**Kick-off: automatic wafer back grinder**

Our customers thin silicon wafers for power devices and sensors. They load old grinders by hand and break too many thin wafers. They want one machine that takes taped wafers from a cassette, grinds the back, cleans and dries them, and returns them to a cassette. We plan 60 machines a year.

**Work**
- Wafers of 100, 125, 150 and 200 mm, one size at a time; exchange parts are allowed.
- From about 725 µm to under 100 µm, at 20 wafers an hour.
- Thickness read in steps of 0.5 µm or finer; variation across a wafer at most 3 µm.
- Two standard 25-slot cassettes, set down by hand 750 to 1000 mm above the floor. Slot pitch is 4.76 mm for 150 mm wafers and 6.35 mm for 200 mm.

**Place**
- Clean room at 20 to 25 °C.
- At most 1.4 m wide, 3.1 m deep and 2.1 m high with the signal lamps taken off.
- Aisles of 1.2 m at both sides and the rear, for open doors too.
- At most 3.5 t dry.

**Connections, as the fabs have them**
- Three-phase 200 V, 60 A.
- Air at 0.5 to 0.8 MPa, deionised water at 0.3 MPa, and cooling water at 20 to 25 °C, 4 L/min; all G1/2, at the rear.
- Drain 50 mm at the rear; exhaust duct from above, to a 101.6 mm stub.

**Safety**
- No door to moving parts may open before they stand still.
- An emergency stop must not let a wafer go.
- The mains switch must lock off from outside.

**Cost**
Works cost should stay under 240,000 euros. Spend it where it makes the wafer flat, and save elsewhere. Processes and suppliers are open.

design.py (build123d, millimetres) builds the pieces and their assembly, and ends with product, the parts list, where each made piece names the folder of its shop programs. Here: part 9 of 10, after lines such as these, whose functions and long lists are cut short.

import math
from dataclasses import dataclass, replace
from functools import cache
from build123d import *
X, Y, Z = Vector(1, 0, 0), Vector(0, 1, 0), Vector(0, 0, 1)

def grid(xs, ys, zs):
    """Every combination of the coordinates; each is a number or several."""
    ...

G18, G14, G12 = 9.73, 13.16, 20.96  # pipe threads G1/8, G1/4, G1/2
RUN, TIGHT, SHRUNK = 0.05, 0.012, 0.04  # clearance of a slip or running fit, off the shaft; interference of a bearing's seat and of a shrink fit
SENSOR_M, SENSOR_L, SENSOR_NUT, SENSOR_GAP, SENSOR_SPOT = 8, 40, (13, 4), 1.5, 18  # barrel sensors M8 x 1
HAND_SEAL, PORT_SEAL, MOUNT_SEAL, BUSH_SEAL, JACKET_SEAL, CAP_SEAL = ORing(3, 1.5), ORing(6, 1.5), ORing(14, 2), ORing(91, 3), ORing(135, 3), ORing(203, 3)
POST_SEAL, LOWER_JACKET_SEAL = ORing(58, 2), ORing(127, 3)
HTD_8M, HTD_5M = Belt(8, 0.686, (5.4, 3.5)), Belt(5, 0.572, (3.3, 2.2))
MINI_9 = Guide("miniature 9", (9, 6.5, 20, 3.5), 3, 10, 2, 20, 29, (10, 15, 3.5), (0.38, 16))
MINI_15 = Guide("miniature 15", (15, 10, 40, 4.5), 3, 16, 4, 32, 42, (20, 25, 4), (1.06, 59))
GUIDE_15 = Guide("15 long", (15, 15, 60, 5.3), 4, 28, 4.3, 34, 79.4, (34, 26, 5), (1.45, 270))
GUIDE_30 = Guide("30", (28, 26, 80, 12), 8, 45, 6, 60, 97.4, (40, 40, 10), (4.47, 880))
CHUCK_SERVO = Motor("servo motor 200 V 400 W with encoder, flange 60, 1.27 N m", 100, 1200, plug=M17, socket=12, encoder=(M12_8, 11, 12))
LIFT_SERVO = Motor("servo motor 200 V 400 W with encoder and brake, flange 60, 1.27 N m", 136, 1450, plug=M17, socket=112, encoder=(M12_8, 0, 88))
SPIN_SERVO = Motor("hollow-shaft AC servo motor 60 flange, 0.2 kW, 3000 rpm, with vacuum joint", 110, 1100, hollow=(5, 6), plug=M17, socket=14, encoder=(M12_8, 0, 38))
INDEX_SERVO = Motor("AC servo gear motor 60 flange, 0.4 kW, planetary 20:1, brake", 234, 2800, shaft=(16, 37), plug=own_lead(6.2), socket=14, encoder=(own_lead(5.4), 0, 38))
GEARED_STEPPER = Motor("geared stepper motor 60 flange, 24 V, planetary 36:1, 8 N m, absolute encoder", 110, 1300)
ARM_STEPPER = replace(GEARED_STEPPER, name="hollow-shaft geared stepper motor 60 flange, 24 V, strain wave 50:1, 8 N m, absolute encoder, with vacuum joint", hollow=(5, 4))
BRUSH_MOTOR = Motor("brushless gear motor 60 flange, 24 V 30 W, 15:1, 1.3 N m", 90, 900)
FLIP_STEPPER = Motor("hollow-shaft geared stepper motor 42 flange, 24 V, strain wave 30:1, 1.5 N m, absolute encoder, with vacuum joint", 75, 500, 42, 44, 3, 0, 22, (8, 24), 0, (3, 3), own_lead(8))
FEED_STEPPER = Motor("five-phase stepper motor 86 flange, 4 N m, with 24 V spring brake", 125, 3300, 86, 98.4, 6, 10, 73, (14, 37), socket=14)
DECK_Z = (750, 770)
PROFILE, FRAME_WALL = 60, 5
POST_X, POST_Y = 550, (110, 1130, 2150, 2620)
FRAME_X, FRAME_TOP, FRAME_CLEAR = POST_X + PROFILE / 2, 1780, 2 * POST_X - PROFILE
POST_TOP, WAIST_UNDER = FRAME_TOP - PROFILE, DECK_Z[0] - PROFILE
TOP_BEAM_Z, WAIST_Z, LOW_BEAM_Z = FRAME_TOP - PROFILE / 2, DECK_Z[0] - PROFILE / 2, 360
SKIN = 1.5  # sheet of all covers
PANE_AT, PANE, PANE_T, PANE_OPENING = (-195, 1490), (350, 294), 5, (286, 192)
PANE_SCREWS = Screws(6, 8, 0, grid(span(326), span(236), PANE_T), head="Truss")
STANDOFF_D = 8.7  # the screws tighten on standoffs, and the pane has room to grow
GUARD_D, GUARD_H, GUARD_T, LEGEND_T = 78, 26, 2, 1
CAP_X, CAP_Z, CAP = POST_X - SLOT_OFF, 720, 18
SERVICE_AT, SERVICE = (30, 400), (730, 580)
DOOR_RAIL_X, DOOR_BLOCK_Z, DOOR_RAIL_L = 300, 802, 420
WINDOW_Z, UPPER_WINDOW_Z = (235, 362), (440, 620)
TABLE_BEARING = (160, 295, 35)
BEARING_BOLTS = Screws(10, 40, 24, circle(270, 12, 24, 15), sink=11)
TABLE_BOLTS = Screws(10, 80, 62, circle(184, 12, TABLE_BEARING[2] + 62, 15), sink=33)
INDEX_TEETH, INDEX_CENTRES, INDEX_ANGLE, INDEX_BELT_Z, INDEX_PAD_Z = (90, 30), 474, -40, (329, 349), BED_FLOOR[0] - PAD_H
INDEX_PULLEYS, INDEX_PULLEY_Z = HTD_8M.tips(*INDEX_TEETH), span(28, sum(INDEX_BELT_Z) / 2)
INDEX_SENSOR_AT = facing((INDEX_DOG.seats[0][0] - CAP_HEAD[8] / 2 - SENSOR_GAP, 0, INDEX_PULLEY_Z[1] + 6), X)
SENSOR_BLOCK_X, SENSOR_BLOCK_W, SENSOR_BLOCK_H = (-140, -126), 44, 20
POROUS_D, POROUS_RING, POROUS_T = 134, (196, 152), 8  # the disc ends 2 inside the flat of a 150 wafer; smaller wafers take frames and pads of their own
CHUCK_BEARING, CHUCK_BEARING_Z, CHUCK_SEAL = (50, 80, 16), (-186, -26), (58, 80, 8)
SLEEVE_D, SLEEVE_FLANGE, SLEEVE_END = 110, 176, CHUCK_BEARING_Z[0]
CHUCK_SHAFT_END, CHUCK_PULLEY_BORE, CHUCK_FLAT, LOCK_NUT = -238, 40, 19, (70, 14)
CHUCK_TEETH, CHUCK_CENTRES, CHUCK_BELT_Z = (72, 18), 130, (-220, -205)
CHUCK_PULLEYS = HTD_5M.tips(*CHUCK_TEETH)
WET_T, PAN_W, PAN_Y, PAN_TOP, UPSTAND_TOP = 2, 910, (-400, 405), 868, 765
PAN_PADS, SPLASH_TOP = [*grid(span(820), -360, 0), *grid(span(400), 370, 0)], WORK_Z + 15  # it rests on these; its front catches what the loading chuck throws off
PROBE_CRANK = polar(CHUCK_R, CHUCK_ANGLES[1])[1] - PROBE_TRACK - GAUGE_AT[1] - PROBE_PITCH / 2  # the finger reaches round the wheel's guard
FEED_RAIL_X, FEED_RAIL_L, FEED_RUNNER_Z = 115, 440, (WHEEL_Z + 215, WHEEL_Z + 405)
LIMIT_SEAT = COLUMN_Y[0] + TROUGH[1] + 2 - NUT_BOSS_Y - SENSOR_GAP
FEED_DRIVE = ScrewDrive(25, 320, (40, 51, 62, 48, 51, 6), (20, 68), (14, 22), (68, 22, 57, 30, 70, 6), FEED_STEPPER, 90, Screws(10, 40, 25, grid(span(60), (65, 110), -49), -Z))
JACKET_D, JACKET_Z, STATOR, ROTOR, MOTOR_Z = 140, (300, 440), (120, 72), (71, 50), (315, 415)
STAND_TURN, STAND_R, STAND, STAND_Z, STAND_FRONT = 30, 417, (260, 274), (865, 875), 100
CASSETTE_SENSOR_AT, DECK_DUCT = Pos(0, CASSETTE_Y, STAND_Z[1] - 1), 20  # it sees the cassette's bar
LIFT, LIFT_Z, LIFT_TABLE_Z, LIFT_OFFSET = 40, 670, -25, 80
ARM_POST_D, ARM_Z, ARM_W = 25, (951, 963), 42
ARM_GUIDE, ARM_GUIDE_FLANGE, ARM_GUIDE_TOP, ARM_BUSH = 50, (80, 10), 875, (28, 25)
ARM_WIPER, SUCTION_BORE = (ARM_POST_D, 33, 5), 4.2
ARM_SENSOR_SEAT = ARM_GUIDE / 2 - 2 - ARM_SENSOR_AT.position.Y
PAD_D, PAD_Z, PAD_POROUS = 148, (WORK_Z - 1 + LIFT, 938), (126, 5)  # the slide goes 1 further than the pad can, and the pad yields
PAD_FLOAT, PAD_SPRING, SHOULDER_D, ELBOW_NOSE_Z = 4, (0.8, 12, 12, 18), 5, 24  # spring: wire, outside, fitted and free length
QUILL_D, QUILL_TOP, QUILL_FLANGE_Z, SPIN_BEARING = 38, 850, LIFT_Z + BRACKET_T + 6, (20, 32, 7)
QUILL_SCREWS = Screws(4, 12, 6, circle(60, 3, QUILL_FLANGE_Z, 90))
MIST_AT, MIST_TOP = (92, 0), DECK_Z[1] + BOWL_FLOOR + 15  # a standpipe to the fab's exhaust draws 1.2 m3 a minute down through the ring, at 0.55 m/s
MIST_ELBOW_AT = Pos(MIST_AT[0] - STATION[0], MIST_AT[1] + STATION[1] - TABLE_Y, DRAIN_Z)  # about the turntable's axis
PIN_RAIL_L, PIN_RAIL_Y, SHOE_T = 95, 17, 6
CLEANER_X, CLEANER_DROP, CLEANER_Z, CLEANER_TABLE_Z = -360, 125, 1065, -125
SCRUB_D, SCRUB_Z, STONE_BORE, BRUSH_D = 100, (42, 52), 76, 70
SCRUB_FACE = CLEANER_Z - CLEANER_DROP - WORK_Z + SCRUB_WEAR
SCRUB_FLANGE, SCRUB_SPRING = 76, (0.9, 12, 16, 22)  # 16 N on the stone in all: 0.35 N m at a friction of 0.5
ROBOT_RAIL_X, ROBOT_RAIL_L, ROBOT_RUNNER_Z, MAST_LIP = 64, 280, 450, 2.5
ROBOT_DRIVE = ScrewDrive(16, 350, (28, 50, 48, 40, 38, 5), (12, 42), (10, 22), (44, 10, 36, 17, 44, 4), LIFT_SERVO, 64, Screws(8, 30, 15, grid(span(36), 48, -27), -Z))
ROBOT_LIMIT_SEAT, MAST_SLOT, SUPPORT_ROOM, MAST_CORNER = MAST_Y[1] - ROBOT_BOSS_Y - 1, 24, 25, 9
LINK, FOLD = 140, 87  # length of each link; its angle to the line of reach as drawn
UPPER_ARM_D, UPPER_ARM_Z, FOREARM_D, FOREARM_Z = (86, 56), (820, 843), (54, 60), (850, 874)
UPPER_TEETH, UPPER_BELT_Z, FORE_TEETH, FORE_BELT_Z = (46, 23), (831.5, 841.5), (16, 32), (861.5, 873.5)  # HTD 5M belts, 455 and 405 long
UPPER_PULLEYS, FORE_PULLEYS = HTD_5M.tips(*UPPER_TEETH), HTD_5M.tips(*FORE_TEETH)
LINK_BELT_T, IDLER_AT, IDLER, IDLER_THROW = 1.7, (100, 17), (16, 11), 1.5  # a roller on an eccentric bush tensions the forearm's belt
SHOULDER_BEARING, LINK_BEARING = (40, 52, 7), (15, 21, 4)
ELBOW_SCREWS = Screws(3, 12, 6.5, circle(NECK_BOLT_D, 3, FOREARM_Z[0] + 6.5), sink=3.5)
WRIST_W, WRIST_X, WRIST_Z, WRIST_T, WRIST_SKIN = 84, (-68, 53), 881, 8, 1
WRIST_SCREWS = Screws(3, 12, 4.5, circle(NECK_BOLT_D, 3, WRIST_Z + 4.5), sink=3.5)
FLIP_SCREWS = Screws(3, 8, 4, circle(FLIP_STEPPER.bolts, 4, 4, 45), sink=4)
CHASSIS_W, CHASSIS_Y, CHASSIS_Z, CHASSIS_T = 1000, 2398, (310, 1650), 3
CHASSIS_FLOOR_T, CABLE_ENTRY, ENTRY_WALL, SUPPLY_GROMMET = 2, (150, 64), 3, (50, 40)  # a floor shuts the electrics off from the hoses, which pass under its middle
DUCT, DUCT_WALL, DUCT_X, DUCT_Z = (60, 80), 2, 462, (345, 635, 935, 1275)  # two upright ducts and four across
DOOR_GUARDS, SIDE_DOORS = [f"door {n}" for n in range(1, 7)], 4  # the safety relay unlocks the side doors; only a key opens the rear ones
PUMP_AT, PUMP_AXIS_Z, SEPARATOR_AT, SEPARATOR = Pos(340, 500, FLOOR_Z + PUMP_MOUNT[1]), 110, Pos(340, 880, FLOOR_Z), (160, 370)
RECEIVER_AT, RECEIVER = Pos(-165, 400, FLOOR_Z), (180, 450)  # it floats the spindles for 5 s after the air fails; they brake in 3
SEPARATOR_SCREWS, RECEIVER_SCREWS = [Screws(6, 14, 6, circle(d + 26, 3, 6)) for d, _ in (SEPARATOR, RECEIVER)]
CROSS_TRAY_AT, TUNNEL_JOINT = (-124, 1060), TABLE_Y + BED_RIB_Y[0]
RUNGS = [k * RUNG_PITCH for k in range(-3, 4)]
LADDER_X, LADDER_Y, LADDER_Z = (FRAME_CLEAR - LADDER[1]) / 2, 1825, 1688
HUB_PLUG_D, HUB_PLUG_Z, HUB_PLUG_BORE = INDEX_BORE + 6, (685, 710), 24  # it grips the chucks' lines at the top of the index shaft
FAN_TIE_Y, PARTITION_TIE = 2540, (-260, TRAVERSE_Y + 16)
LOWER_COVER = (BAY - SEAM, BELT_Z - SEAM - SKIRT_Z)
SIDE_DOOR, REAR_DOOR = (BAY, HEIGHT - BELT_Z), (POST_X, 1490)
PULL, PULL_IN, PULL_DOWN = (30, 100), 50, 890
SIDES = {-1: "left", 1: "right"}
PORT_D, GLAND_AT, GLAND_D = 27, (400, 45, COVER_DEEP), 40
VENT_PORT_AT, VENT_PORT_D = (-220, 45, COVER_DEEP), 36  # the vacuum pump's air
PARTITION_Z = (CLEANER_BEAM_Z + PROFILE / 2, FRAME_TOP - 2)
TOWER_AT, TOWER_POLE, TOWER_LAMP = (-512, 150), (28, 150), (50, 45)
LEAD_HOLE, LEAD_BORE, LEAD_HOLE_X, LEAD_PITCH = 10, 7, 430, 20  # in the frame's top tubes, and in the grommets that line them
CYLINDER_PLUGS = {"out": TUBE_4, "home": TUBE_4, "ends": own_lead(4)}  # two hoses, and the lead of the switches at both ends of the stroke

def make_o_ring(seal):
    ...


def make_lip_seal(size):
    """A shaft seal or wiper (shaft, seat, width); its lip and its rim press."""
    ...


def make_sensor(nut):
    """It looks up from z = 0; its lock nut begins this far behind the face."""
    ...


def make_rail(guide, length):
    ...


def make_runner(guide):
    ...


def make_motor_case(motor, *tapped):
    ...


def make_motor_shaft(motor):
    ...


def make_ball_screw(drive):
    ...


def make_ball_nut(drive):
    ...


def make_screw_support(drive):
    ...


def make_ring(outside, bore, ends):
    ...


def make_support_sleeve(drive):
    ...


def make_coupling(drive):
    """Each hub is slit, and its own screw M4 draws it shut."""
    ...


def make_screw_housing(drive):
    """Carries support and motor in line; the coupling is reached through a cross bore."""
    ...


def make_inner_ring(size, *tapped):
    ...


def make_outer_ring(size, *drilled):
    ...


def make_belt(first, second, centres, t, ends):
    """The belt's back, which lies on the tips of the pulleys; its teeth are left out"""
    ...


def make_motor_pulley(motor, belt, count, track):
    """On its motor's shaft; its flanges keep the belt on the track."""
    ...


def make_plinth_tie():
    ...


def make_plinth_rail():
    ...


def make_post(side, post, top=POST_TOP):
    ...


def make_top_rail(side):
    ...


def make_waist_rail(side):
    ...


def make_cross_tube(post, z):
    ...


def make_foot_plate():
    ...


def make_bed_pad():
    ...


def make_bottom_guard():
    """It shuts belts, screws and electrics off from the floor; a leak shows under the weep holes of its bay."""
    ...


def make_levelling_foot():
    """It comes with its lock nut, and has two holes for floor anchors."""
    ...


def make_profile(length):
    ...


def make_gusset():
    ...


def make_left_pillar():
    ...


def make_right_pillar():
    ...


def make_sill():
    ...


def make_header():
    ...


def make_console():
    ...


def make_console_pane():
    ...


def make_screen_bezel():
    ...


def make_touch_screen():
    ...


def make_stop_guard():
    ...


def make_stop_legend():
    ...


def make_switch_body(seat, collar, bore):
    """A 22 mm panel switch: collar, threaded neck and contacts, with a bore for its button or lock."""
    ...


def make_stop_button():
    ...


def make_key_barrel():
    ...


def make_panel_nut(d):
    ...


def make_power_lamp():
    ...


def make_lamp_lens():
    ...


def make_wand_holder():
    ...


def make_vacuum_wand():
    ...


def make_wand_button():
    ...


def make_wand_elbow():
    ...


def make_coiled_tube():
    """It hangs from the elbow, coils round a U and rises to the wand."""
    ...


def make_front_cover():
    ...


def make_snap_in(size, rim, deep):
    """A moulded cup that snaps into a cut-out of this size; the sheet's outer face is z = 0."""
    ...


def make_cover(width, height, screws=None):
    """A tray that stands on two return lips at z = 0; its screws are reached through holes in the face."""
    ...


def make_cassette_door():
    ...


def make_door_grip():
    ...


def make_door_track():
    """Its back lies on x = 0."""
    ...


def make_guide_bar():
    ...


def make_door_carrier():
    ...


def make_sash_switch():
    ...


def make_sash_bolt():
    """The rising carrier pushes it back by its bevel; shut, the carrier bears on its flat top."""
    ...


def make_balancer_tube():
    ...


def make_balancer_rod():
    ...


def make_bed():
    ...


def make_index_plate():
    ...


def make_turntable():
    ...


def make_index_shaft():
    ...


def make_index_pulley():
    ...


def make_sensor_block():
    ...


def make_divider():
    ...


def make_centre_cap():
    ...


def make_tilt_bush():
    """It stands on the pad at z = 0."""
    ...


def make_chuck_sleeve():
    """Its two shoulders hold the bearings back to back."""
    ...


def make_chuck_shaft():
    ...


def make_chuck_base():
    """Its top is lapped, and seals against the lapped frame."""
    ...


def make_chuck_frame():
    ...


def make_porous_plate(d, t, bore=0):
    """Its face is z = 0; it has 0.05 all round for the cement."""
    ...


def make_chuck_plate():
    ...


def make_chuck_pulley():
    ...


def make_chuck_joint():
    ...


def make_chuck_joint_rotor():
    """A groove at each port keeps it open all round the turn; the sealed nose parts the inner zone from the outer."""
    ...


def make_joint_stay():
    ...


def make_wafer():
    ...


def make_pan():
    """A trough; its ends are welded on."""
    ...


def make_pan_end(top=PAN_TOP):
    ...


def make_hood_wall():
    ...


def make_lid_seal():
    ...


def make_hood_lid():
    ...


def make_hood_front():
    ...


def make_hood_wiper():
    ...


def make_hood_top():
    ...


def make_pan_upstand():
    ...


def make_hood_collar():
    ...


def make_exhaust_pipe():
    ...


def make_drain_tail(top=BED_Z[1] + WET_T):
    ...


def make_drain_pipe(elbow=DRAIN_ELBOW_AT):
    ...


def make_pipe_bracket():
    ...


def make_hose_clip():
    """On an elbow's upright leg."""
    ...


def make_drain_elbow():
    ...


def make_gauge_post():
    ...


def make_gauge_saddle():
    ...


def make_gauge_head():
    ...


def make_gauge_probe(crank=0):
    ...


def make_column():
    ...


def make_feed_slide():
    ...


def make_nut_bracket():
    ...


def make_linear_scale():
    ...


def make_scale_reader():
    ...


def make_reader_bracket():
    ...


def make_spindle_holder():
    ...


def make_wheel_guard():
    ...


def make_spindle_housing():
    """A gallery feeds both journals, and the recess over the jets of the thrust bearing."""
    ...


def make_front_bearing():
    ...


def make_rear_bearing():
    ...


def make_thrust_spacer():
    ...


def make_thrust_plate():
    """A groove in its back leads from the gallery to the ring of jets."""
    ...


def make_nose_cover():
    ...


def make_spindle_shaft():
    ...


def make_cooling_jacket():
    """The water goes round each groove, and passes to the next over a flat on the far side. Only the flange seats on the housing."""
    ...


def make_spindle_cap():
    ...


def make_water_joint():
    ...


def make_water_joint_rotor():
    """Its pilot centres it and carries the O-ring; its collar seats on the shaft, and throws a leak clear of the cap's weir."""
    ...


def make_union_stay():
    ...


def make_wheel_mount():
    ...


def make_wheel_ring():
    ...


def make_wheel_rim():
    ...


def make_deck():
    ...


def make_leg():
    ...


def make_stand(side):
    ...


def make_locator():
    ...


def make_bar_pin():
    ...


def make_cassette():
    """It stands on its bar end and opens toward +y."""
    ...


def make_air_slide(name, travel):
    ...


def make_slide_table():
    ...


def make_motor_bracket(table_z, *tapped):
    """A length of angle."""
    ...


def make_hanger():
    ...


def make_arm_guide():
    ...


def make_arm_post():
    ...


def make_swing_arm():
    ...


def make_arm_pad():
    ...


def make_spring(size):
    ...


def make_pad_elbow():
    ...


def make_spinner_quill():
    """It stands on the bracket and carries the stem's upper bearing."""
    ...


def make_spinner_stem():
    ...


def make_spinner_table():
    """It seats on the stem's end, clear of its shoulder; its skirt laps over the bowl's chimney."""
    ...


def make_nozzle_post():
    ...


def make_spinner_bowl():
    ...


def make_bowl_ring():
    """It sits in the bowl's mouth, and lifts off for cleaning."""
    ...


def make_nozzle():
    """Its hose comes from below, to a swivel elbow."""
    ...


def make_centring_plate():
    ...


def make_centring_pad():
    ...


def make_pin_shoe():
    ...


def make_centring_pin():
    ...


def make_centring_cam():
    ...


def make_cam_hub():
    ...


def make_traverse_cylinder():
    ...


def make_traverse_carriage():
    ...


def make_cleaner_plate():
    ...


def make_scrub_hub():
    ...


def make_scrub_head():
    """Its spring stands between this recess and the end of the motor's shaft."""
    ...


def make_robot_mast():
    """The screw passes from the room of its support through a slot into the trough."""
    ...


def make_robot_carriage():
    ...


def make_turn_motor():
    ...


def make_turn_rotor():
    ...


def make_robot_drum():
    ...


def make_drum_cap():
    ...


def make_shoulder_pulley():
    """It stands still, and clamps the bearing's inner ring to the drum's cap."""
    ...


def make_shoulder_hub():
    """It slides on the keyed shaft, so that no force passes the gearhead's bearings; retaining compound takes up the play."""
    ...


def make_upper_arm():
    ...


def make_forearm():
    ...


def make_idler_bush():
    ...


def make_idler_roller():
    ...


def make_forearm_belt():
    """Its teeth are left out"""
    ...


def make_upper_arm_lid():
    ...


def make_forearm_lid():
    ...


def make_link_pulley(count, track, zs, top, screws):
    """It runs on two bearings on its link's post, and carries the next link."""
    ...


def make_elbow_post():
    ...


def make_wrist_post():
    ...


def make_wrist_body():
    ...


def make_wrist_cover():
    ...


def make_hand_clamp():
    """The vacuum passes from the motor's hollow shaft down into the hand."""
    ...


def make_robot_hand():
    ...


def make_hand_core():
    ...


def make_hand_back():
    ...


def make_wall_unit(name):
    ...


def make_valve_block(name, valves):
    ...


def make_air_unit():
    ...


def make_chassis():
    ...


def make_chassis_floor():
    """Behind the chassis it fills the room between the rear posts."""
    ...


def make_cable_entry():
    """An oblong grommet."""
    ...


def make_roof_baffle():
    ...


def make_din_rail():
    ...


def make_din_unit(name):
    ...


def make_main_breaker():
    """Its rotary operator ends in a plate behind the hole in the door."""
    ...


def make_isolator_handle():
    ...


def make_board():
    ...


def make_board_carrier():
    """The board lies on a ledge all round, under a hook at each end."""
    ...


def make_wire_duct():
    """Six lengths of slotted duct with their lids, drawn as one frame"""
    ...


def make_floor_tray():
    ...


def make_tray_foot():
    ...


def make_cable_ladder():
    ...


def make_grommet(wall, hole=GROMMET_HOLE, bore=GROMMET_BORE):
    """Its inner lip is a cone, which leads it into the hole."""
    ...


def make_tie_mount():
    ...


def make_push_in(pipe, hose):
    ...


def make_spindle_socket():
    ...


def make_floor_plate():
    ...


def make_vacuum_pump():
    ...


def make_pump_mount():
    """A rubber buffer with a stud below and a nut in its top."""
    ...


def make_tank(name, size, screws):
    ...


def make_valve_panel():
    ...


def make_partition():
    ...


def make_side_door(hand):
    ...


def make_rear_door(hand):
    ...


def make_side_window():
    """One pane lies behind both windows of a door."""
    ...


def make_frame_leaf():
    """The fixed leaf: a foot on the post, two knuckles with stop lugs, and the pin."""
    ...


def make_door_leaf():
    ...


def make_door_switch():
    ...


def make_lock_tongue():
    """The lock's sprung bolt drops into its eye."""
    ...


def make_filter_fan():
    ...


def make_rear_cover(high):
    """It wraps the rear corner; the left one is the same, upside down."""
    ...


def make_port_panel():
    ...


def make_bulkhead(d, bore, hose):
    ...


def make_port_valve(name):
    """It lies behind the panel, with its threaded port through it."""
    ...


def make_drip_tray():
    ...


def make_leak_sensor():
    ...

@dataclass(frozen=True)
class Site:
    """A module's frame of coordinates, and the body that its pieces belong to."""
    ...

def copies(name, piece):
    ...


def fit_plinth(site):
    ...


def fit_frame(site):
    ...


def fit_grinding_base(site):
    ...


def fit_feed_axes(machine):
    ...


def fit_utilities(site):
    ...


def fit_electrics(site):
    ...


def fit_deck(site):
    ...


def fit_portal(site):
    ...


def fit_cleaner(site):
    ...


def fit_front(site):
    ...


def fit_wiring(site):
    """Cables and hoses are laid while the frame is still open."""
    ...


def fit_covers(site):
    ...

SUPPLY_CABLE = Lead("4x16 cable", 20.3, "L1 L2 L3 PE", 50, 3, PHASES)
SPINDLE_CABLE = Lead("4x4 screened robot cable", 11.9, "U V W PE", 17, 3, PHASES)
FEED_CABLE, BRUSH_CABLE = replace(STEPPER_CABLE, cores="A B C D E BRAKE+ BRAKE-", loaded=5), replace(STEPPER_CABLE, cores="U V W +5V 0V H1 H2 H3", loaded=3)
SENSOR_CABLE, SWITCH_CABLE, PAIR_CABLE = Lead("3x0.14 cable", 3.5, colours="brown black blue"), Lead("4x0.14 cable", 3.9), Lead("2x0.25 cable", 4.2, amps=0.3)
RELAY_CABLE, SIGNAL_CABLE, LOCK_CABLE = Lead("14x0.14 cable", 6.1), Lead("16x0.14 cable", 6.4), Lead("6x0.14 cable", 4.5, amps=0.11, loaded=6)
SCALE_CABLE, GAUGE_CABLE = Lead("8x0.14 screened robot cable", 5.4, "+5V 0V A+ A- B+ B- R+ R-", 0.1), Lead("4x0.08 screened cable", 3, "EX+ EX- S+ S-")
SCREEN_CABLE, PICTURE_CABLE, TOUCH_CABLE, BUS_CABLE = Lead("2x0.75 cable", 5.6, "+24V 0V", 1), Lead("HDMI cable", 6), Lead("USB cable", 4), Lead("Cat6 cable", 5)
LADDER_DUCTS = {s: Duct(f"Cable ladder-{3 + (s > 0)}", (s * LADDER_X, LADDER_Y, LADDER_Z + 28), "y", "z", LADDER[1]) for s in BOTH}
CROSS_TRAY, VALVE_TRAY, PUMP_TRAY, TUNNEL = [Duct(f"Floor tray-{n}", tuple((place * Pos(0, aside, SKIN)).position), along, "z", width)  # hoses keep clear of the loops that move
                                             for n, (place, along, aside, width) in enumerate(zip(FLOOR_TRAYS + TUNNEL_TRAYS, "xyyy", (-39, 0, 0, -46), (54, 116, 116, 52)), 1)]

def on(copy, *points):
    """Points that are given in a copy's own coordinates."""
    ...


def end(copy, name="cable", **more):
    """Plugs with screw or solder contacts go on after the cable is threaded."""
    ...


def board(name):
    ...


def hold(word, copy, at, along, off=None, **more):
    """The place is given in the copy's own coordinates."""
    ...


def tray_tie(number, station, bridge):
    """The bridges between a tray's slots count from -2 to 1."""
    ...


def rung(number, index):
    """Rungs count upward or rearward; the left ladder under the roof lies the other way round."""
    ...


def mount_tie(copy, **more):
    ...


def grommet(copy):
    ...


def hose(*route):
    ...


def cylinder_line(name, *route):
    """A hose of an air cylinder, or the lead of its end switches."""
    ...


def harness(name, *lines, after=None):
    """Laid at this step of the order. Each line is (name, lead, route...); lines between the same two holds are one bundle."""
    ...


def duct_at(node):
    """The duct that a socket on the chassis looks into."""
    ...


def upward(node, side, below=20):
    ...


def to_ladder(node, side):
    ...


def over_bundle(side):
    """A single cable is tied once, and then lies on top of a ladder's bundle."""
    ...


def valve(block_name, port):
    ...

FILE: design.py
def wire_roof(side):
    """Cables come from the chassis, and hoses up the middle post; they hang from the ladder down to spindle, gauges and cleaner."""
    n, station = (1, "rough") if side > 0 else (2, "fine")
    riser, ladder, x, level = 3 - n, 5 - n, side * LADDER_X, LADDER_Z + 12
    rungs, post, window = [rung(ladder, k) for k in range(len(RUNGS))], rung(riser, 0).at - X * side * 12, WINDOW_Z[0] + 80  # over the drain pipe
    turn_off = tray_tie(5, 1, -1 if side > 0 else 0)

    def along(last):
        """What goes on to the front lies over the lines that drop."""
        return rungs[4:last - 1:-1] if last else (rungs[4], rungs[3].at.Y + 40, LADDER_DUCTS[side], rungs[1].at.Y, rungs[0])

    def cable(name, lead, node, last):
        return name, lead, *to_ladder(node, side), *along(last)

    def tube(port, last):
        start = [(port.at.X, CROSS_TRAY_AT[1] - 45, port.at.Z), port.at.X + 70] if port.way.Y else [VALVE_TRAY]
        return (port, *start, CROSS_TRAY, 0, CROSS_TRAY_AT[1] + 10, TUNNEL, 1850, turn_off, (turn_off.at.X, post.Y - 20, window), (post.X, post.Y - 5, window), rung(riser, 0), rung(riser, 3), rung(riser, 6),
                (post.X, post.Y, 1540), (x, post.Y, 1600), (x, rungs[4].at.Y + 90, level), *along(last))

    def loop(port):
        return (x, rungs[2].at.Y - 95, level), (x - side * 30, 1470, port.at.Z + 40), (port.at.X + side * 20, 1500, port.at.Z - 15), port

    def to_gauge(node):
        way_in = grommet(f"Hood grommet-{n}")
        return (x, rungs[3].at.Y - 90, level), (x, way_in.at.Y + 40, 1300), way_in.ahead(100), way_in, node

    ports = [end("Air receiver-1", f"bearing {n}"), valve("Water", f"feed {n}"), valve("Water", f"return {n}"), valve("Water", f"wheel {n}")]
    fittings = [*[f"Spindle fitting-{3 * n - k}" for k in (2, 1, 0)], f"Water joint-{n}"]
    lines = [(*cable(station + " spindle", SPINDLE_CABLE, end(f"Spindle inverter-{n}", "motor"), 2), *loop(end(f"Spindle socket-{n}"))),
             *[hose(*tube(port, 2), *loop(end(fitting, "hose"))) for port, fitting in zip(ports, fittings)]]
    for k in (2 * n - 1, 2 * n):
        lines += [(*cable(f"gauge {k}", GAUGE_CABLE, end("Gauge amplifier-1", f"head {k}"), 3), *to_gauge(end(f"Gauge head-{k}"))),
                  hose(*tube(valve("Air", f"gauge {k}"), 3), *to_gauge(end(f"Gauge head-{k}", "hose")))]
    if side > 0:
        front = (rung(5, 3), rung(5, 1), (x, 260, level))
        for name, lead, node in (("picture", PICTURE_CABLE, end("Computer-1", "picture")), ("touch", TOUCH_CABLE, end("Computer-1", "touch")), ("supply", SCREEN_CABLE, end("Terminal row-1", "screen"))):
            lines.append((*cable("screen", lead, node, 0), *front, end("Touch screen-1", name).ahead(100), end("Touch screen-1", name)))
        for name, lead, control in (("stop", SWITCH_CABLE, end("Stop switch-1")), ("key", PAIR_CABLE, end("Key switch-1")), ("lamp", PAIR_CABLE, end("Power lamp-1"))):
            lines.append((*cable("", lead, board(name), 0), *front, control.ahead(150), control))
    else:
        top = ((x, 1215, level), (x + 70, PARTITION_TIE[1] + 5, PARTITION_Z[1] - 12), hold("tie", "Partition-1", (*PARTITION_TIE, PARTITION_Z[1] - SKIN), X, -Z), (CLEANER_X / 2 + 30, 1200, 1750))
        motor = end("Cleaner motor-1")
        lines.append((*cable("cleaner", BRUSH_CABLE, end("Stepper drive-1", "axis 3"), 0), *top, (-100, 1290, 1450), motor.ahead(160), motor))
        for way in CYLINDER_PLUGS:
            slide, cylinder = end("Cleaner slide-1", way), end("Traverse cylinder-1", way)
            lines += [cylinder_line("cleaner lift", *tube(valve("Air", "cleaner " + way), 0), *top, (-180, 1240, 1480), slide.ahead(80), slide),
                      cylinder_line("traverse", *tube(valve("Air", "traverse " + way), 0), (x, cylinder.at.Y + 15, level), cylinder.ahead(50), cylinder)]
    harness(SIDES[side].title() + " roof", *lines)


def wire_door(number):
    """A switch's lead goes through the tube that it is screwed to."""
    switch = end(f"Door switch-{number}")
    side = 1 if switch.at.X > 0 else -1
    way = (*over_bundle(side), LADDER_Y + RUNGS[0])
    if switch.way.Y:
        way = (*grid(side * LEAD_HOLE_X, (CHASSIS_Y + 90, POST_Y[3]), TOP_BEAM_Z), switch.ahead(PROFILE / 2))
    elif number == 1:
        way += tuple(on("Frame grommet-1", (0, 0, 25), (0, 0, -PROFILE / 2))) + (switch.ahead(PROFILE / 2),)
    else:
        way += (switch.ahead(85),)
    harness(f"Door {number}", ("", LOCK_CABLE if number <= SIDE_DOORS else SWITCH_CABLE, *upward(board(f"door {number}"), side), *way, switch))


def wire_tower():
    tower, behind = end("Tower pole-1"), POST_Y[0] + PROFILE
    through_tube = [(LEAD_HOLE_X, behind, FRAME_TOP - 10), (LEAD_HOLE_X, behind - 15, TOP_BEAM_Z), *grid((LEAD_HOLE_X, -LEAD_HOLE_X), POST_Y[0], TOP_BEAM_Z), (-LEAD_HOLE_X, behind, TOP_BEAM_Z)]
    harness("Tower", ("", SWITCH_CABLE, *upward(board("tower"), 1), *over_bundle(1), 300,
                      (LADDER_X, 220, FRAME_TOP - 10), *through_tube, tower.ahead(TOWER_POLE[1] + 40), tower))


def wire_fan(side, fan, mount):
    """It crosses the door's hinge in a loop."""
    node, lead, level = board(f"fan {1 + (side > 0)}"), end(fan), DUCT_Z[1]
    tie = hold("tie", "Chassis-1", (side * (CHASSIS_W / 2 - CHASSIS_T), FAN_TIE_Y, level), Y, X * -side)
    door = mount_tie(mount)
    harness(SIDES[side].title() + " fan", ("", PAIR_CABLE, node, duct_at(node), side * (DUCT_X - 50), (side * DUCT_X, CHASSIS_Y + 45, level), (side * DUCT_X, CHASSIS_Y + 95, level), tie,
                                           (side * 480, FAN_TIE_Y + 50, level), (side * 400, 2620, (level + door.at.Z) / 2 - 60), (side * 505, 2650, door.at.Z - 30), door, lead.ahead(40), lead))


if __name__ == "__main__":
    fit_plinth(Site())
    fit_frame(Site())
    fit_grinding_base(Site())
    fit_feed_axes(Site())
    fit_utilities(Site())
    fit_electrics(Site())
    fit_deck(Site())
    fit_portal(Site())
    fit_cleaner(Site())
    fit_front(Site())
    fit_wiring(Site())
    fit_covers(Site())

    assembly = Compound(children=[
        *copies("Plinth rail", make_plinth_rail()),  # Plinth rail
        *copies("Plinth tie", make_plinth_tie()),  # Plinth tie
        *copies("Bed pad", make_bed_pad()),  # Bed pad
        *copies("Foot plate", make_foot_plate()),  # Foot plate
        *copies("Bottom guard", make_bottom_guard()),  # Bottom guard
        *copies("Levelling foot", make_levelling_foot()),  # Levelling foot
        *copies("Left front post", make_post(-1, 0)),  # Left front post
        *copies("Right front post", make_post(1, 0)),  # Right front post
        *copies("Left middle post", make_post(-1, 2)),  # Left middle post
        *copies("Right middle post", make_post(1, 2)),  # Right middle post
        *copies("Left rear post", make_post(-1, 3)),  # Left rear post
        *copies("Right rear post", make_post(1, 3)),  # Right rear post
        *copies("Stub post", make_post(1, 1, WAIST_UNDER)),  # Stub post
        *copies("Left waist rail", make_waist_rail(-1)),  # Left waist rail
        *copies("Right waist rail", make_waist_rail(1)),  # Right waist rail
        *copies("Left top rail", make_top_rail(-1)),  # Left top rail
        *copies("Right top rail", make_top_rail(1)),  # Right top rail
        *copies("Front low tube", make_cross_tube(0, LOW_BEAM_Z)),  # Front low tube
        *copies("Front waist tube", make_cross_tube(0, WAIST_Z)),  # Front waist tube
        *copies("Middle waist tube", make_cross_tube(1, WAIST_Z)),  # Middle waist tube
        *copies("Front top tube", make_cross_tube(0, TOP_BEAM_Z)),  # Front top tube
        *copies("Rear top tube", make_cross_tube(3, TOP_BEAM_Z)),  # Rear top tube
        *copies("Portal post", make_profile(POST_TOP - DECK_Z[0])),  # Portal post
        *copies("Portal beam", make_profile(FRAME_CLEAR)),  # Portal beam
        *copies("Gusset", make_gusset()),  # Gusset
        *copies("Left pillar", make_left_pillar()),  # Left pillar
        *copies("Right pillar", make_right_pillar()),  # Right pillar
        *copies("Sill", make_sill()),  # Sill
        *copies("Header", make_header()),  # Header
        *copies("Console", make_console()),  # Console
        *copies("Console pane", make_console_pane()),  # Console pane
        *copies("Pane standoff", make_ring(STANDOFF_D, PANE_SCREWS.m, (0, SKIN + PANE_T))),  # Pane standoff
        *copies("Screen bezel", make_screen_bezel()),  # Screen bezel
        *copies("Touch screen", make_touch_screen()),  # Touch screen
        *copies("Stop guard", make_stop_guard()),  # Stop guard
        *copies("Stop legend", make_stop_legend()),  # Stop legend
        *copies("Stop switch", make_switch_body(GUARD_T + LEGEND_T, 11, 16)),  # Stop switch
        *copies("Stop button", make_stop_button()),  # Stop button
        *copies("Key switch", make_switch_body(0, 9, 18)),  # Key switch
        *copies("Key barrel", make_key_barrel()),  # Key barrel
        *copies("Switch nut", make_panel_nut(22)),  # Switch nut
        *copies("Power lamp", make_power_lamp()),  # Power lamp
        *copies("Lamp lens", make_lamp_lens()),  # Lamp lens
        *copies("Lamp nut", make_panel_nut(16)),  # Lamp nut
        *copies("Wand holder", make_wand_holder()),  # Wand holder
        *copies("Vacuum wand", make_vacuum_wand()),  # Vacuum wand
        *copies("Wand button", make_wand_button()),  # Wand button
        *copies("Wand elbow", make_wand_elbow()),  # Wand elbow
        *copies("Elbow nut", make_panel_nut(12)),  # Elbow nut
        *copies("Coiled tube", make_coiled_tube()),  # Coiled tube
        *copies("Front cover", make_front_cover()),  # Front cover
        *copies("Screw cap", make_snap_in((CAP, CAP), 2, 6)),  # Screw cap
        *copies("Service panel", make_cover(*SERVICE)),  # Service panel
        *copies("Guide bar", make_guide_bar()),  # Guide bar
        *copies("Door rail", make_rail(MINI_15, DOOR_RAIL_L)),  # Door rail
        *copies("Door runner", make_runner(MINI_15)),  # Door runner
        *copies("Sash switch", make_sash_switch()),  # Sash switch
        *copies("Sash bolt", make_sash_bolt()),  # Sash bolt
        *copies("Balancer tube", make_balancer_tube()),  # Balancer tube
        *copies("Balancer rod", make_balancer_rod()),  # Balancer rod
        *copies("Door carrier", make_door_carrier()),  # Door carrier
        *copies("Cassette door", make_cassette_door()),  # Cassette door
        *copies("Door grip", make_door_grip()),  # Door grip
        *copies("Door track", make_door_track()),  # Door track
        *copies("Bed", make_bed()),  # Bed
        *copies("Index motor plate", make_index_plate()),  # Index motor plate
        *copies("Index motor", make_motor_case(INDEX_SERVO)),  # Index motor
        *copies("Index motor shaft", make_motor_shaft(INDEX_SERVO)),  # Index motor shaft
        *copies("Index motor pulley", make_motor_pulley(INDEX_SERVO, HTD_8M, INDEX_TEETH[1], [INDEX_PAD_Z - z for z in INDEX_BELT_Z[::-1]])),  # Index motor pulley
        *copies("Index belt", make_belt(*INDEX_PULLEYS, INDEX_CENTRES, 3, INDEX_BELT_Z)),  # Index belt
        *copies("Index pulley", make_index_pulley()),  # Index pulley
        *copies("Index shaft", make_index_shaft()),  # Index shaft
        *copies("Sensor block", make_sensor_block()),  # Sensor block
        *copies("Index sensor", make_sensor(INDEX_SENSOR_AT.position.X - SENSOR_BLOCK_X[0])),  # Index sensor
        *copies("Table bearing inner", make_inner_ring(TABLE_BEARING, TABLE_BOLTS)),  # Table bearing inner
        *copies("Table bearing outer", make_outer_ring(TABLE_BEARING, BEARING_BOLTS)),  # Table bearing outer
        *copies("Turntable", make_turntable()),  # Turntable
        *copies("Centre cap", make_centre_cap()),  # Centre cap
        *copies("Cap seal", make_o_ring(CAP_SEAL)),  # Cap seal
        *copies("Divider", make_divider()),  # Divider
        *copies("Chuck sleeve", make_chuck_sleeve()),  # Chuck sleeve
        *copies("Tilt bush", make_tilt_bush()),  # Tilt bush
        *copies("Chuck bearing inner", make_inner_ring(CHUCK_BEARING)),  # Chuck bearing inner
        *copies("Chuck bearing outer", make_outer_ring(CHUCK_BEARING)),  # Chuck bearing outer
        *copies("Chuck shaft", make_chuck_shaft()),  # Chuck shaft
        *copies("Chuck seal", make_lip_seal(CHUCK_SEAL)),  # Chuck seal
        *copies("Port seal", make_o_ring(PORT_SEAL)),  # Port seal
        *copies("Chuck lock nut", make_ring(LOCK_NUT[0], CHUCK_BEARING[0], (-LOCK_NUT[1], 0))),  # Chuck lock nut
        *copies("Chuck motor plate", make_chuck_plate()),  # Chuck motor plate
        *copies("Chuck motor", make_motor_case(CHUCK_SERVO)),  # Chuck motor
        *copies("Chuck motor shaft", make_motor_shaft(CHUCK_SERVO)),  # Chuck motor shaft
        *copies("Chuck motor pulley", make_motor_pulley(CHUCK_SERVO, HTD_5M, CHUCK_TEETH[1], [SLEEVE_END - z for z in CHUCK_BELT_Z[::-1]])),  # Chuck motor pulley
        *copies("Chuck pulley", make_chuck_pulley()),  # Chuck pulley
        *copies("Chuck belt", make_belt(*CHUCK_PULLEYS, CHUCK_CENTRES, 2, CHUCK_BELT_Z)),  # Chuck belt
        *copies("Chuck joint", make_chuck_joint()),  # Chuck joint
        *copies("Chuck joint rotor", make_chuck_joint_rotor()),  # Chuck joint rotor
        *copies("Joint stay", make_joint_stay()),  # Joint stay
        *copies("Chuck base", make_chuck_base()),  # Chuck base
        *copies("Chuck frame", make_chuck_frame()),  # Chuck frame
        *copies("Porous disc", make_porous_plate(POROUS_D, POROUS_T)),  # Porous disc
        *copies("Porous ring", make_porous_plate(POROUS_RING[0], POROUS_T, POROUS_RING[1])),  # Porous ring
        *copies("Wafer", make_wafer()),  # Wafer
        *copies("Pan", make_pan()),  # Pan
        *copies("Pan end", make_pan_end()),  # Pan end
        *copies("Pan front", make_pan_end(SPLASH_TOP)),  # Pan front
        *copies("Pan upstand", make_pan_upstand()),  # Pan upstand
        *copies("Drain tail", make_drain_tail()),  # Drain tail
        *copies("Drain elbow", make_drain_elbow()),  # Drain elbow
        *copies("Drain pipe", make_drain_pipe()),  # Drain pipe
        *copies("Pipe bracket", make_pipe_bracket()),  # Pipe bracket
        *copies("Hose clip", make_hose_clip()),  # Hose clip
        *copies("Mist tail", make_drain_tail(MIST_TOP)),  # Mist tail
        *copies("Mist pipe", make_drain_pipe(MIST_ELBOW_AT)),  # Mist pipe
        *copies("Gauge post", make_gauge_post()),  # Gauge post
        *copies("Post seal", make_o_ring(POST_SEAL)),  # Post seal
        *copies("Gauge saddle", make_gauge_saddle()),  # Gauge saddle
        *copies("Gauge head", make_gauge_head()),  # Gauge head
        *copies("Rough wafer probe", make_gauge_probe(PROBE_CRANK)),  # Rough wafer probe
        *copies("Gauge probe", make_gauge_probe()),  # Gauge probe
        *copies("Fine wafer probe", make_gauge_probe(-PROBE_CRANK)),  # Fine wafer probe
        *copies("Hood top", make_hood_top()),  # Hood top
        *copies("Hood wall", make_hood_wall()),  # Hood wall
        *copies("Lid seal", make_lid_seal()),  # Lid seal
        *copies("Hood lid", make_hood_lid()),  # Hood lid
        *copies("Hood front", make_hood_front()),  # Hood front
        *copies("Hood wiper", make_hood_wiper()),  # Hood wiper
        *copies("Hood collar", make_hood_collar()),  # Hood collar
        *copies("Exhaust pipe", make_exhaust_pipe()),  # Exhaust pipe
        *copies("Column", make_column()),  # Column
        *copies("Feed limit switch", make_sensor(LIMIT_SEAT - SENSOR_NUT[1])),  # Feed limit switch
        *copies("Feed rail", make_rail(GUIDE_30, FEED_RAIL_L)),  # Feed rail
        *copies("Feed runner", make_runner(GUIDE_30)),  # Feed runner
        *copies("Feed slide", make_feed_slide()),  # Feed slide
        *copies("Nut bracket", make_nut_bracket()),  # Nut bracket
        *copies("Feed housing", make_screw_housing(FEED_DRIVE)),  # Feed housing
        *copies("Feed support", make_screw_support(FEED_DRIVE)),  # Feed support
        *copies("Feed support sleeve", make_support_sleeve(FEED_DRIVE)),  # Feed support sleeve
        *copies("Feed screw", make_ball_screw(FEED_DRIVE)),  # Feed screw
        *copies("Feed nut", make_ball_nut(FEED_DRIVE)),  # Feed nut
        *copies("Feed coupling", make_coupling(FEED_DRIVE)),  # Feed coupling
        *copies("Feed motor", make_motor_case(FEED_STEPPER)),  # Feed motor
        *copies("Feed motor shaft", make_motor_shaft(FEED_STEPPER)),  # Feed motor shaft
        *copies("Linear scale", make_linear_scale()),  # Linear scale
        *copies("Scale reader", make_scale_reader()),  # Scale reader
        *copies("Reader bracket", make_reader_bracket()),  # Reader bracket
        *copies("Spindle holder", make_spindle_holder()),  # Spindle holder
        *copies("Wheel guard", make_wheel_guard()),  # Wheel guard
        *copies("Spindle housing", make_spindle_housing()),  # Spindle housing
        *copies("Rear air bearing", make_rear_bearing()),  # Rear air bearing
        *copies("Front air bearing", make_front_bearing()),  # Front air bearing
        *copies("Bush seal", make_o_ring(BUSH_SEAL)),  # Bush seal
        *copies("Spindle shaft", make_spindle_shaft()),  # Spindle shaft
        *copies("Thrust spacer", make_thrust_spacer()),  # Thrust spacer
        *copies("Thrust plate", make_thrust_plate()),  # Thrust plate
        *copies("Nose cover", make_nose_cover()),  # Nose cover
        *copies("Cooling jacket", make_cooling_jacket()),  # Cooling jacket
        *copies("Jacket seal", make_o_ring(JACKET_SEAL)),  # Jacket seal
        *copies("Lower jacket seal", make_o_ring(LOWER_JACKET_SEAL)),  # Lower jacket seal
        *copies("Spindle stator", make_ring(*STATOR, MOTOR_Z)),  # Spindle stator
        *copies("Spindle rotor", make_ring(*ROTOR, MOTOR_Z)),  # Spindle rotor
        *copies("Spindle cap", make_spindle_cap()),  # Spindle cap
        *copies("Water joint", make_water_joint()),  # Water joint
        *copies("Water joint rotor", make_water_joint_rotor()),  # Water joint rotor
        *copies("Union stay", make_union_stay()),  # Union stay
        *copies("Wheel mount", make_wheel_mount()),  # Wheel mount
        *copies("Mount seal", make_o_ring(MOUNT_SEAL)),  # Mount seal
        *copies("Rough wheel", make_wheel_ring()),  # Rough wheel
        *copies("Rough wheel rim", make_wheel_rim()),  # Rough wheel rim
        *copies("Fine wheel", make_wheel_ring()),  # Fine wheel
        *copies("Fine wheel rim", make_wheel_rim()),  # Fine wheel rim
        *copies("Deck", make_deck()),  # Deck
        *copies("Leg", make_leg()),  # Leg
        *copies("Left stand", make_stand(-1)),  # Left stand
        *copies("Right stand", make_stand(1)),  # Right stand
        *copies("Locator", make_locator()),  # Locator
        *copies("Bar pin", make_bar_pin()),  # Bar pin
        *copies("Cassette sensor", make_sensor(CASSETTE_SENSOR_AT.position.Z - STAND_Z[0])),  # Cassette sensor
        *copies("Cassette", make_cassette()),  # Cassette
        *copies("Hanger", make_hanger()),  # Hanger
        *copies("Lift slide", make_air_slide("Lift slide", -LIFT)),  # Lift slide
        *copies("Lift slide table", make_slide_table()),  # Lift slide table
        *copies("Lift bracket", make_motor_bracket(LIFT_TABLE_Z, QUILL_SCREWS.at(Pos(Z=-LIFT_Z)))),  # Lift bracket
        *copies("Geared stepper", make_motor_case(GEARED_STEPPER)),  # Geared stepper
        *copies("Geared stepper shaft", make_motor_shaft(GEARED_STEPPER)),  # Geared stepper shaft
        *copies("Arm motor", make_motor_case(ARM_STEPPER)),  # Arm motor
        *copies("Arm motor shaft", make_motor_shaft(ARM_STEPPER)),  # Arm motor shaft
        *copies("Arm guide", make_arm_guide()),  # Arm guide

        *copies("Arm bush", make_ring(ARM_BUSH[0] + SHRUNK, ARM_POST_D, (0, ARM_BUSH[1]))),  # Arm bush
        *copies("Arm wiper", make_lip_seal(ARM_WIPER)),  # Arm wiper
        *copies("Arm sensor", make_sensor(ARM_SENSOR_SEAT)),  # Arm sensor
        *copies("Arm post", make_arm_post()),  # Arm post
        *copies("Swing arm", make_swing_arm()),  # Swing arm
        *copies("Arm pad", make_arm_pad()),  # Arm pad
        *copies("Pad spring", make_spring(PAD_SPRING)),  # Pad spring
        *copies("Suction plate", make_porous_plate(*PAD_POROUS)),  # Suction plate
        *copies("Pad elbow", make_pad_elbow()),  # Pad elbow
        *copies("Spinner bowl", make_spinner_bowl()),  # Spinner bowl
        *copies("Bowl ring", make_bowl_ring()),  # Bowl ring
        *copies("Nozzle post", make_nozzle_post()),  # Nozzle post
        *copies("Spinner nozzle", make_nozzle()),  # Spinner nozzle
        *copies("Spinner motor", make_motor_case(SPIN_SERVO)),  # Spinner motor
        *copies("Spinner motor shaft", make_motor_shaft(SPIN_SERVO)),  # Spinner motor shaft
        *copies("Spinner quill", make_spinner_quill()),  # Spinner quill
        *copies("Spinner stem", make_spinner_stem()),  # Spinner stem
        *copies("Spinner bearing inner", make_inner_ring(SPIN_BEARING)),  # Spinner bearing inner
        *copies("Spinner bearing outer", make_outer_ring(SPIN_BEARING)),  # Spinner bearing outer
        *copies("Spinner table", make_spinner_table()),  # Spinner table
        *copies("Cam hub", make_cam_hub()),  # Cam hub
        *copies("Centring cam", make_centring_cam()),  # Centring cam
        *copies("Centring plate", make_centring_plate()),  # Centring plate
        *copies("Centring pad", make_centring_pad()),  # Centring pad
        *copies("Pin rail", make_rail(MINI_9, PIN_RAIL_L)),  # Pin rail
        *copies("Pin runner", make_runner(MINI_9)),  # Pin runner
        *copies("Pin shoe", make_pin_shoe()),  # Pin shoe
        *copies("Centring pin", make_centring_pin()),  # Centring pin
        *copies("Traverse cylinder", make_traverse_cylinder()),  # Traverse cylinder
        *copies("Traverse carriage", make_traverse_carriage()),  # Traverse carriage
        *copies("Cleaner plate", make_cleaner_plate()),  # Cleaner plate
        *copies("Cleaner slide", make_air_slide("Cleaner slide", CLEANER_DROP)),  # Cleaner slide
        *copies("Cleaner slide table", make_slide_table()),  # Cleaner slide table
        *copies("Cleaner bracket", make_motor_bracket(CLEANER_TABLE_Z)),  # Cleaner bracket
        *copies("Cleaner motor", make_motor_case(BRUSH_MOTOR)),  # Cleaner motor
        *copies("Cleaner motor shaft", make_motor_shaft(BRUSH_MOTOR)),  # Cleaner motor shaft
        *copies("Scrub head", make_scrub_head()),  # Scrub head
        *copies("Scrub hub", make_scrub_hub()),  # Scrub hub
        *copies("Scrub spring", make_spring(SCRUB_SPRING)),  # Scrub spring
        *copies("Scrub brush", make_ring(BRUSH_D, 20, (SCRUB_Z[1], SCRUB_FACE))),  # Scrub brush
        *copies("Oilstone", make_ring(SCRUB_D, STONE_BORE, (SCRUB_Z[1], SCRUB_FACE))),  # Oilstone
        *copies("Robot mast", make_robot_mast()),  # Robot mast
        *copies("Robot limit switch", make_sensor(ROBOT_LIMIT_SEAT)),  # Robot limit switch
        *copies("Robot rail", make_rail(GUIDE_15, ROBOT_RAIL_L)),  # Robot rail
        *copies("Robot runner", make_runner(GUIDE_15)),  # Robot runner
        *copies("Robot carriage", make_robot_carriage()),  # Robot carriage
        *copies("Robot lift housing", make_screw_housing(ROBOT_DRIVE)),  # Robot lift housing
        *copies("Robot lift support", make_screw_support(ROBOT_DRIVE)),  # Robot lift support
        *copies("Robot lift support sleeve", make_support_sleeve(ROBOT_DRIVE)),  # Robot lift support sleeve
        *copies("Robot lift screw", make_ball_screw(ROBOT_DRIVE)),  # Robot lift screw
        *copies("Robot lift nut", make_ball_nut(ROBOT_DRIVE)),  # Robot lift nut
        *copies("Robot lift coupling", make_coupling(ROBOT_DRIVE)),  # Robot lift coupling
        *copies("Robot lift motor", make_motor_case(LIFT_SERVO)),  # Robot lift motor
        *copies("Robot lift motor shaft", make_motor_shaft(LIFT_SERVO)),  # Robot lift motor shaft
        *copies("Turn motor", make_turn_motor()),  # Turn motor
        *copies("Turn motor rotor", make_turn_rotor()),  # Turn motor rotor
        *copies("Robot drum", make_robot_drum()),  # Robot drum
        *copies("Drum cap", make_drum_cap()),  # Drum cap
        *copies("Shoulder bearing inner", make_inner_ring(SHOULDER_BEARING)),  # Shoulder bearing inner
        *copies("Shoulder bearing outer", make_outer_ring(SHOULDER_BEARING)),  # Shoulder bearing outer
        *copies("Shoulder pulley", make_shoulder_pulley()),  # Shoulder pulley
        *copies("Shoulder hub", make_shoulder_hub()),  # Shoulder hub
        *copies("Upper arm", make_upper_arm()),  # Upper arm
        *copies("Upper arm lid", make_upper_arm_lid()),  # Upper arm lid
        *copies("Upper arm belt", make_belt(*UPPER_PULLEYS, LINK, LINK_BELT_T, UPPER_BELT_Z)),  # Upper arm belt
        *copies("Link bearing inner", make_inner_ring(LINK_BEARING)),  # Link bearing inner
        *copies("Link bearing outer", make_outer_ring(LINK_BEARING)),  # Link bearing outer
        *copies("Elbow pulley", make_link_pulley(UPPER_TEETH[1], UPPER_BELT_Z, UPPER_ARM_Z, FOREARM_Z[0], ELBOW_SCREWS)),  # Elbow pulley
        *copies("Elbow post", make_elbow_post()),  # Elbow post
        *copies("Forearm", make_forearm()),  # Forearm
        *copies("Forearm lid", make_forearm_lid()),  # Forearm lid
        *copies("Forearm belt", make_forearm_belt()),  # Forearm belt
        *copies("Idler bush", make_idler_bush()),  # Idler bush
        *copies("Idler roller", make_idler_roller()),  # Idler roller
        *copies("Wrist pulley", make_link_pulley(FORE_TEETH[1], FORE_BELT_Z, FOREARM_Z, WRIST_Z, WRIST_SCREWS)),  # Wrist pulley
        *copies("Wrist post", make_wrist_post()),  # Wrist post
        *copies("Wrist body", make_wrist_body()),  # Wrist body
        *copies("Wrist cover", make_wrist_cover()),  # Wrist cover
        *copies("Flip motor", make_motor_case(FLIP_STEPPER, FLIP_SCREWS)),  # Flip motor
        *copies("Flip motor shaft", make_motor_shaft(FLIP_STEPPER)),  # Flip motor shaft
        *copies("Hand clamp", make_hand_clamp()),  # Hand clamp
        *copies("Robot hand", make_robot_hand()),  # Robot hand
        *copies("Hand core", make_hand_core()),  # Hand core
        *copies("Hand back", make_hand_back()),  # Hand back
        *copies("Hand seal", make_o_ring(HAND_SEAL)),  # Hand seal
        *copies("Floor plate", make_floor_plate()),  # Floor plate
        *copies("Vacuum pump", make_vacuum_pump()),  # Vacuum pump
        *copies("Pump mount", make_pump_mount()),  # Pump mount
        *copies("Separator", make_tank("Separator", SEPARATOR, SEPARATOR_SCREWS)),  # Separator
        *copies("Air receiver", make_tank("Air receiver", RECEIVER, RECEIVER_SCREWS)),  # Air receiver
        *copies("Valve panel", make_valve_panel()),  # Valve panel
        *copies("Air service unit", make_air_unit()),  # Air service unit
        *copies("Air valve block", make_valve_block("Air valve block", 8)),  # Air valve block
        *copies("Vacuum valve block", make_valve_block("Vacuum valve block", 12)),  # Vacuum valve block
        *copies("Water valve block", make_valve_block("Water valve block", 5)),  # Water valve block
        *copies("Chassis", make_chassis()),  # Chassis
        *copies("Chassis floor", make_chassis_floor()),  # Chassis floor
        *copies("Cable entry", make_cable_entry()),  # Cable entry
        *copies("Supply grommet", make_grommet(CHASSIS_FLOOR_T, *SUPPLY_GROMMET)),  # Supply grommet
        *copies("Roof baffle", make_roof_baffle()),  # Roof baffle
        *copies("Top-hat rail", make_din_rail()),  # Top-hat rail
        *copies("Spindle inverter", make_wall_unit("Spindle inverter")),  # Spindle inverter
        *copies("Servo drive", make_wall_unit("Servo drive")),  # Servo drive
        *copies("Main breaker", make_main_breaker()),  # Main breaker
        *copies("Isolator handle", make_isolator_handle()),  # Isolator handle
        *copies("Earth terminals", make_din_unit("Earth terminals")),  # Earth terminals
        *copies("Control breaker", make_din_unit("Control breaker")),  # Control breaker
        *copies("Contactor", make_din_unit("Contactor")),  # Contactor
        *copies("Breaker row", make_din_unit("Breaker row")),  # Breaker row
        *copies("Power supply", make_din_unit("Power supply")),  # Power supply
        *copies("Terminal row", make_din_unit("Terminal row")),  # Terminal row
        *copies("Safety relay", make_din_unit("Safety relay")),  # Safety relay
        *copies("Bus module", make_din_unit("Bus module")),  # Bus module
        *copies("Stepper drive", make_din_unit("Stepper drive")),  # Stepper drive
        *copies("Gauge amplifier", make_din_unit("Gauge amplifier")),  # Gauge amplifier
        *copies("Computer", make_din_unit("Computer")),  # Computer
        *copies("Board carrier", make_board_carrier()),  # Board carrier
        *copies("Interlock board", make_board()),  # Interlock board
        *copies("Wire duct", make_wire_duct()),  # Wire duct
        *copies("Floor tray", make_floor_tray()),  # Floor tray
        *copies("Tray foot", make_tray_foot()),  # Tray foot
        *copies("Cable ladder", make_cable_ladder()),  # Cable ladder
        *copies("Chassis grommet", make_grommet(CHASSIS_T)),  # Chassis grommet
        *copies("Hood grommet", make_grommet(WET_T)),  # Hood grommet
        *copies("Frame grommet", make_grommet(FRAME_WALL, LEAD_HOLE, LEAD_BORE)),  # Frame grommet
        *copies("Hub plug", make_ring(HUB_PLUG_D, HUB_PLUG_BORE, HUB_PLUG_Z)),  # Hub plug
        *copies("Tie mount", make_tie_mount()),  # Tie mount
        *copies("Spindle socket", make_spindle_socket()),  # Spindle socket
        *copies("Spindle fitting", make_push_in(G14, 8)),  # Spindle fitting
        *copies("Bowl fitting", make_push_in(G12, 16)),  # Bowl fitting
        *copies("Partition", make_partition()),  # Partition
        *copies("Lower cover", make_cover(*LOWER_COVER)),  # Lower cover
        *copies("Rear cover", make_rear_cover(SIDE_DOOR[1])),  # Rear cover
        *copies("Rear skirt", make_rear_cover(LOWER_COVER[1])),  # Rear skirt
        *copies("Port panel", make_port_panel()),  # Port panel
        *copies("Port fitting", make_bulkhead(PORT_D, G12, 12)),  # Port fitting
        *copies("Water port", make_bulkhead(PORT_D, G12, 16)),  # Water port
        *copies("Water inlet valve", make_port_valve("Water inlet valve")),  # Water inlet valve
        *copies("Return valve", make_port_valve("Return valve")),  # Return valve
        *copies("Drip tray", make_drip_tray()),  # Drip tray
        *copies("Leak sensor", make_leak_sensor()),  # Leak sensor
        *copies("Port nut", make_panel_nut(PORT_D)),  # Port nut
        *copies("Vent port", make_bulkhead(VENT_PORT_D, 25, 25)),  # Vent port
        *copies("Vent nut", make_panel_nut(VENT_PORT_D)),  # Vent nut
        *copies("Supply gland", make_bulkhead(GLAND_D, 26, SUPPLY_CABLE.d)),  # Supply gland
        *copies("Gland nut", make_panel_nut(GLAND_D)),  # Gland nut
        *copies("Left-hung side door", make_side_door(1)),  # Left-hung side door
        *copies("Right-hung side door", make_side_door(-1)),  # Right-hung side door
        *copies("Side window", make_side_window()),  # Side window
        *copies("Left-hung rear door", make_rear_door(1)),  # Left-hung rear door
        *copies("Right-hung rear door", make_rear_door(-1)),  # Right-hung rear door
        *copies("Filter fan", make_filter_fan()),  # Filter fan
        *copies("Frame leaf", make_frame_leaf()),  # Frame leaf
        *copies("Door leaf", make_door_leaf()),  # Door leaf
        *copies("Door switch", make_door_switch()),  # Door switch
        *copies("Lock tongue", make_lock_tongue()),  # Lock tongue
        *copies("Door pull", make_snap_in(PULL, 5, 15)),  # Door pull
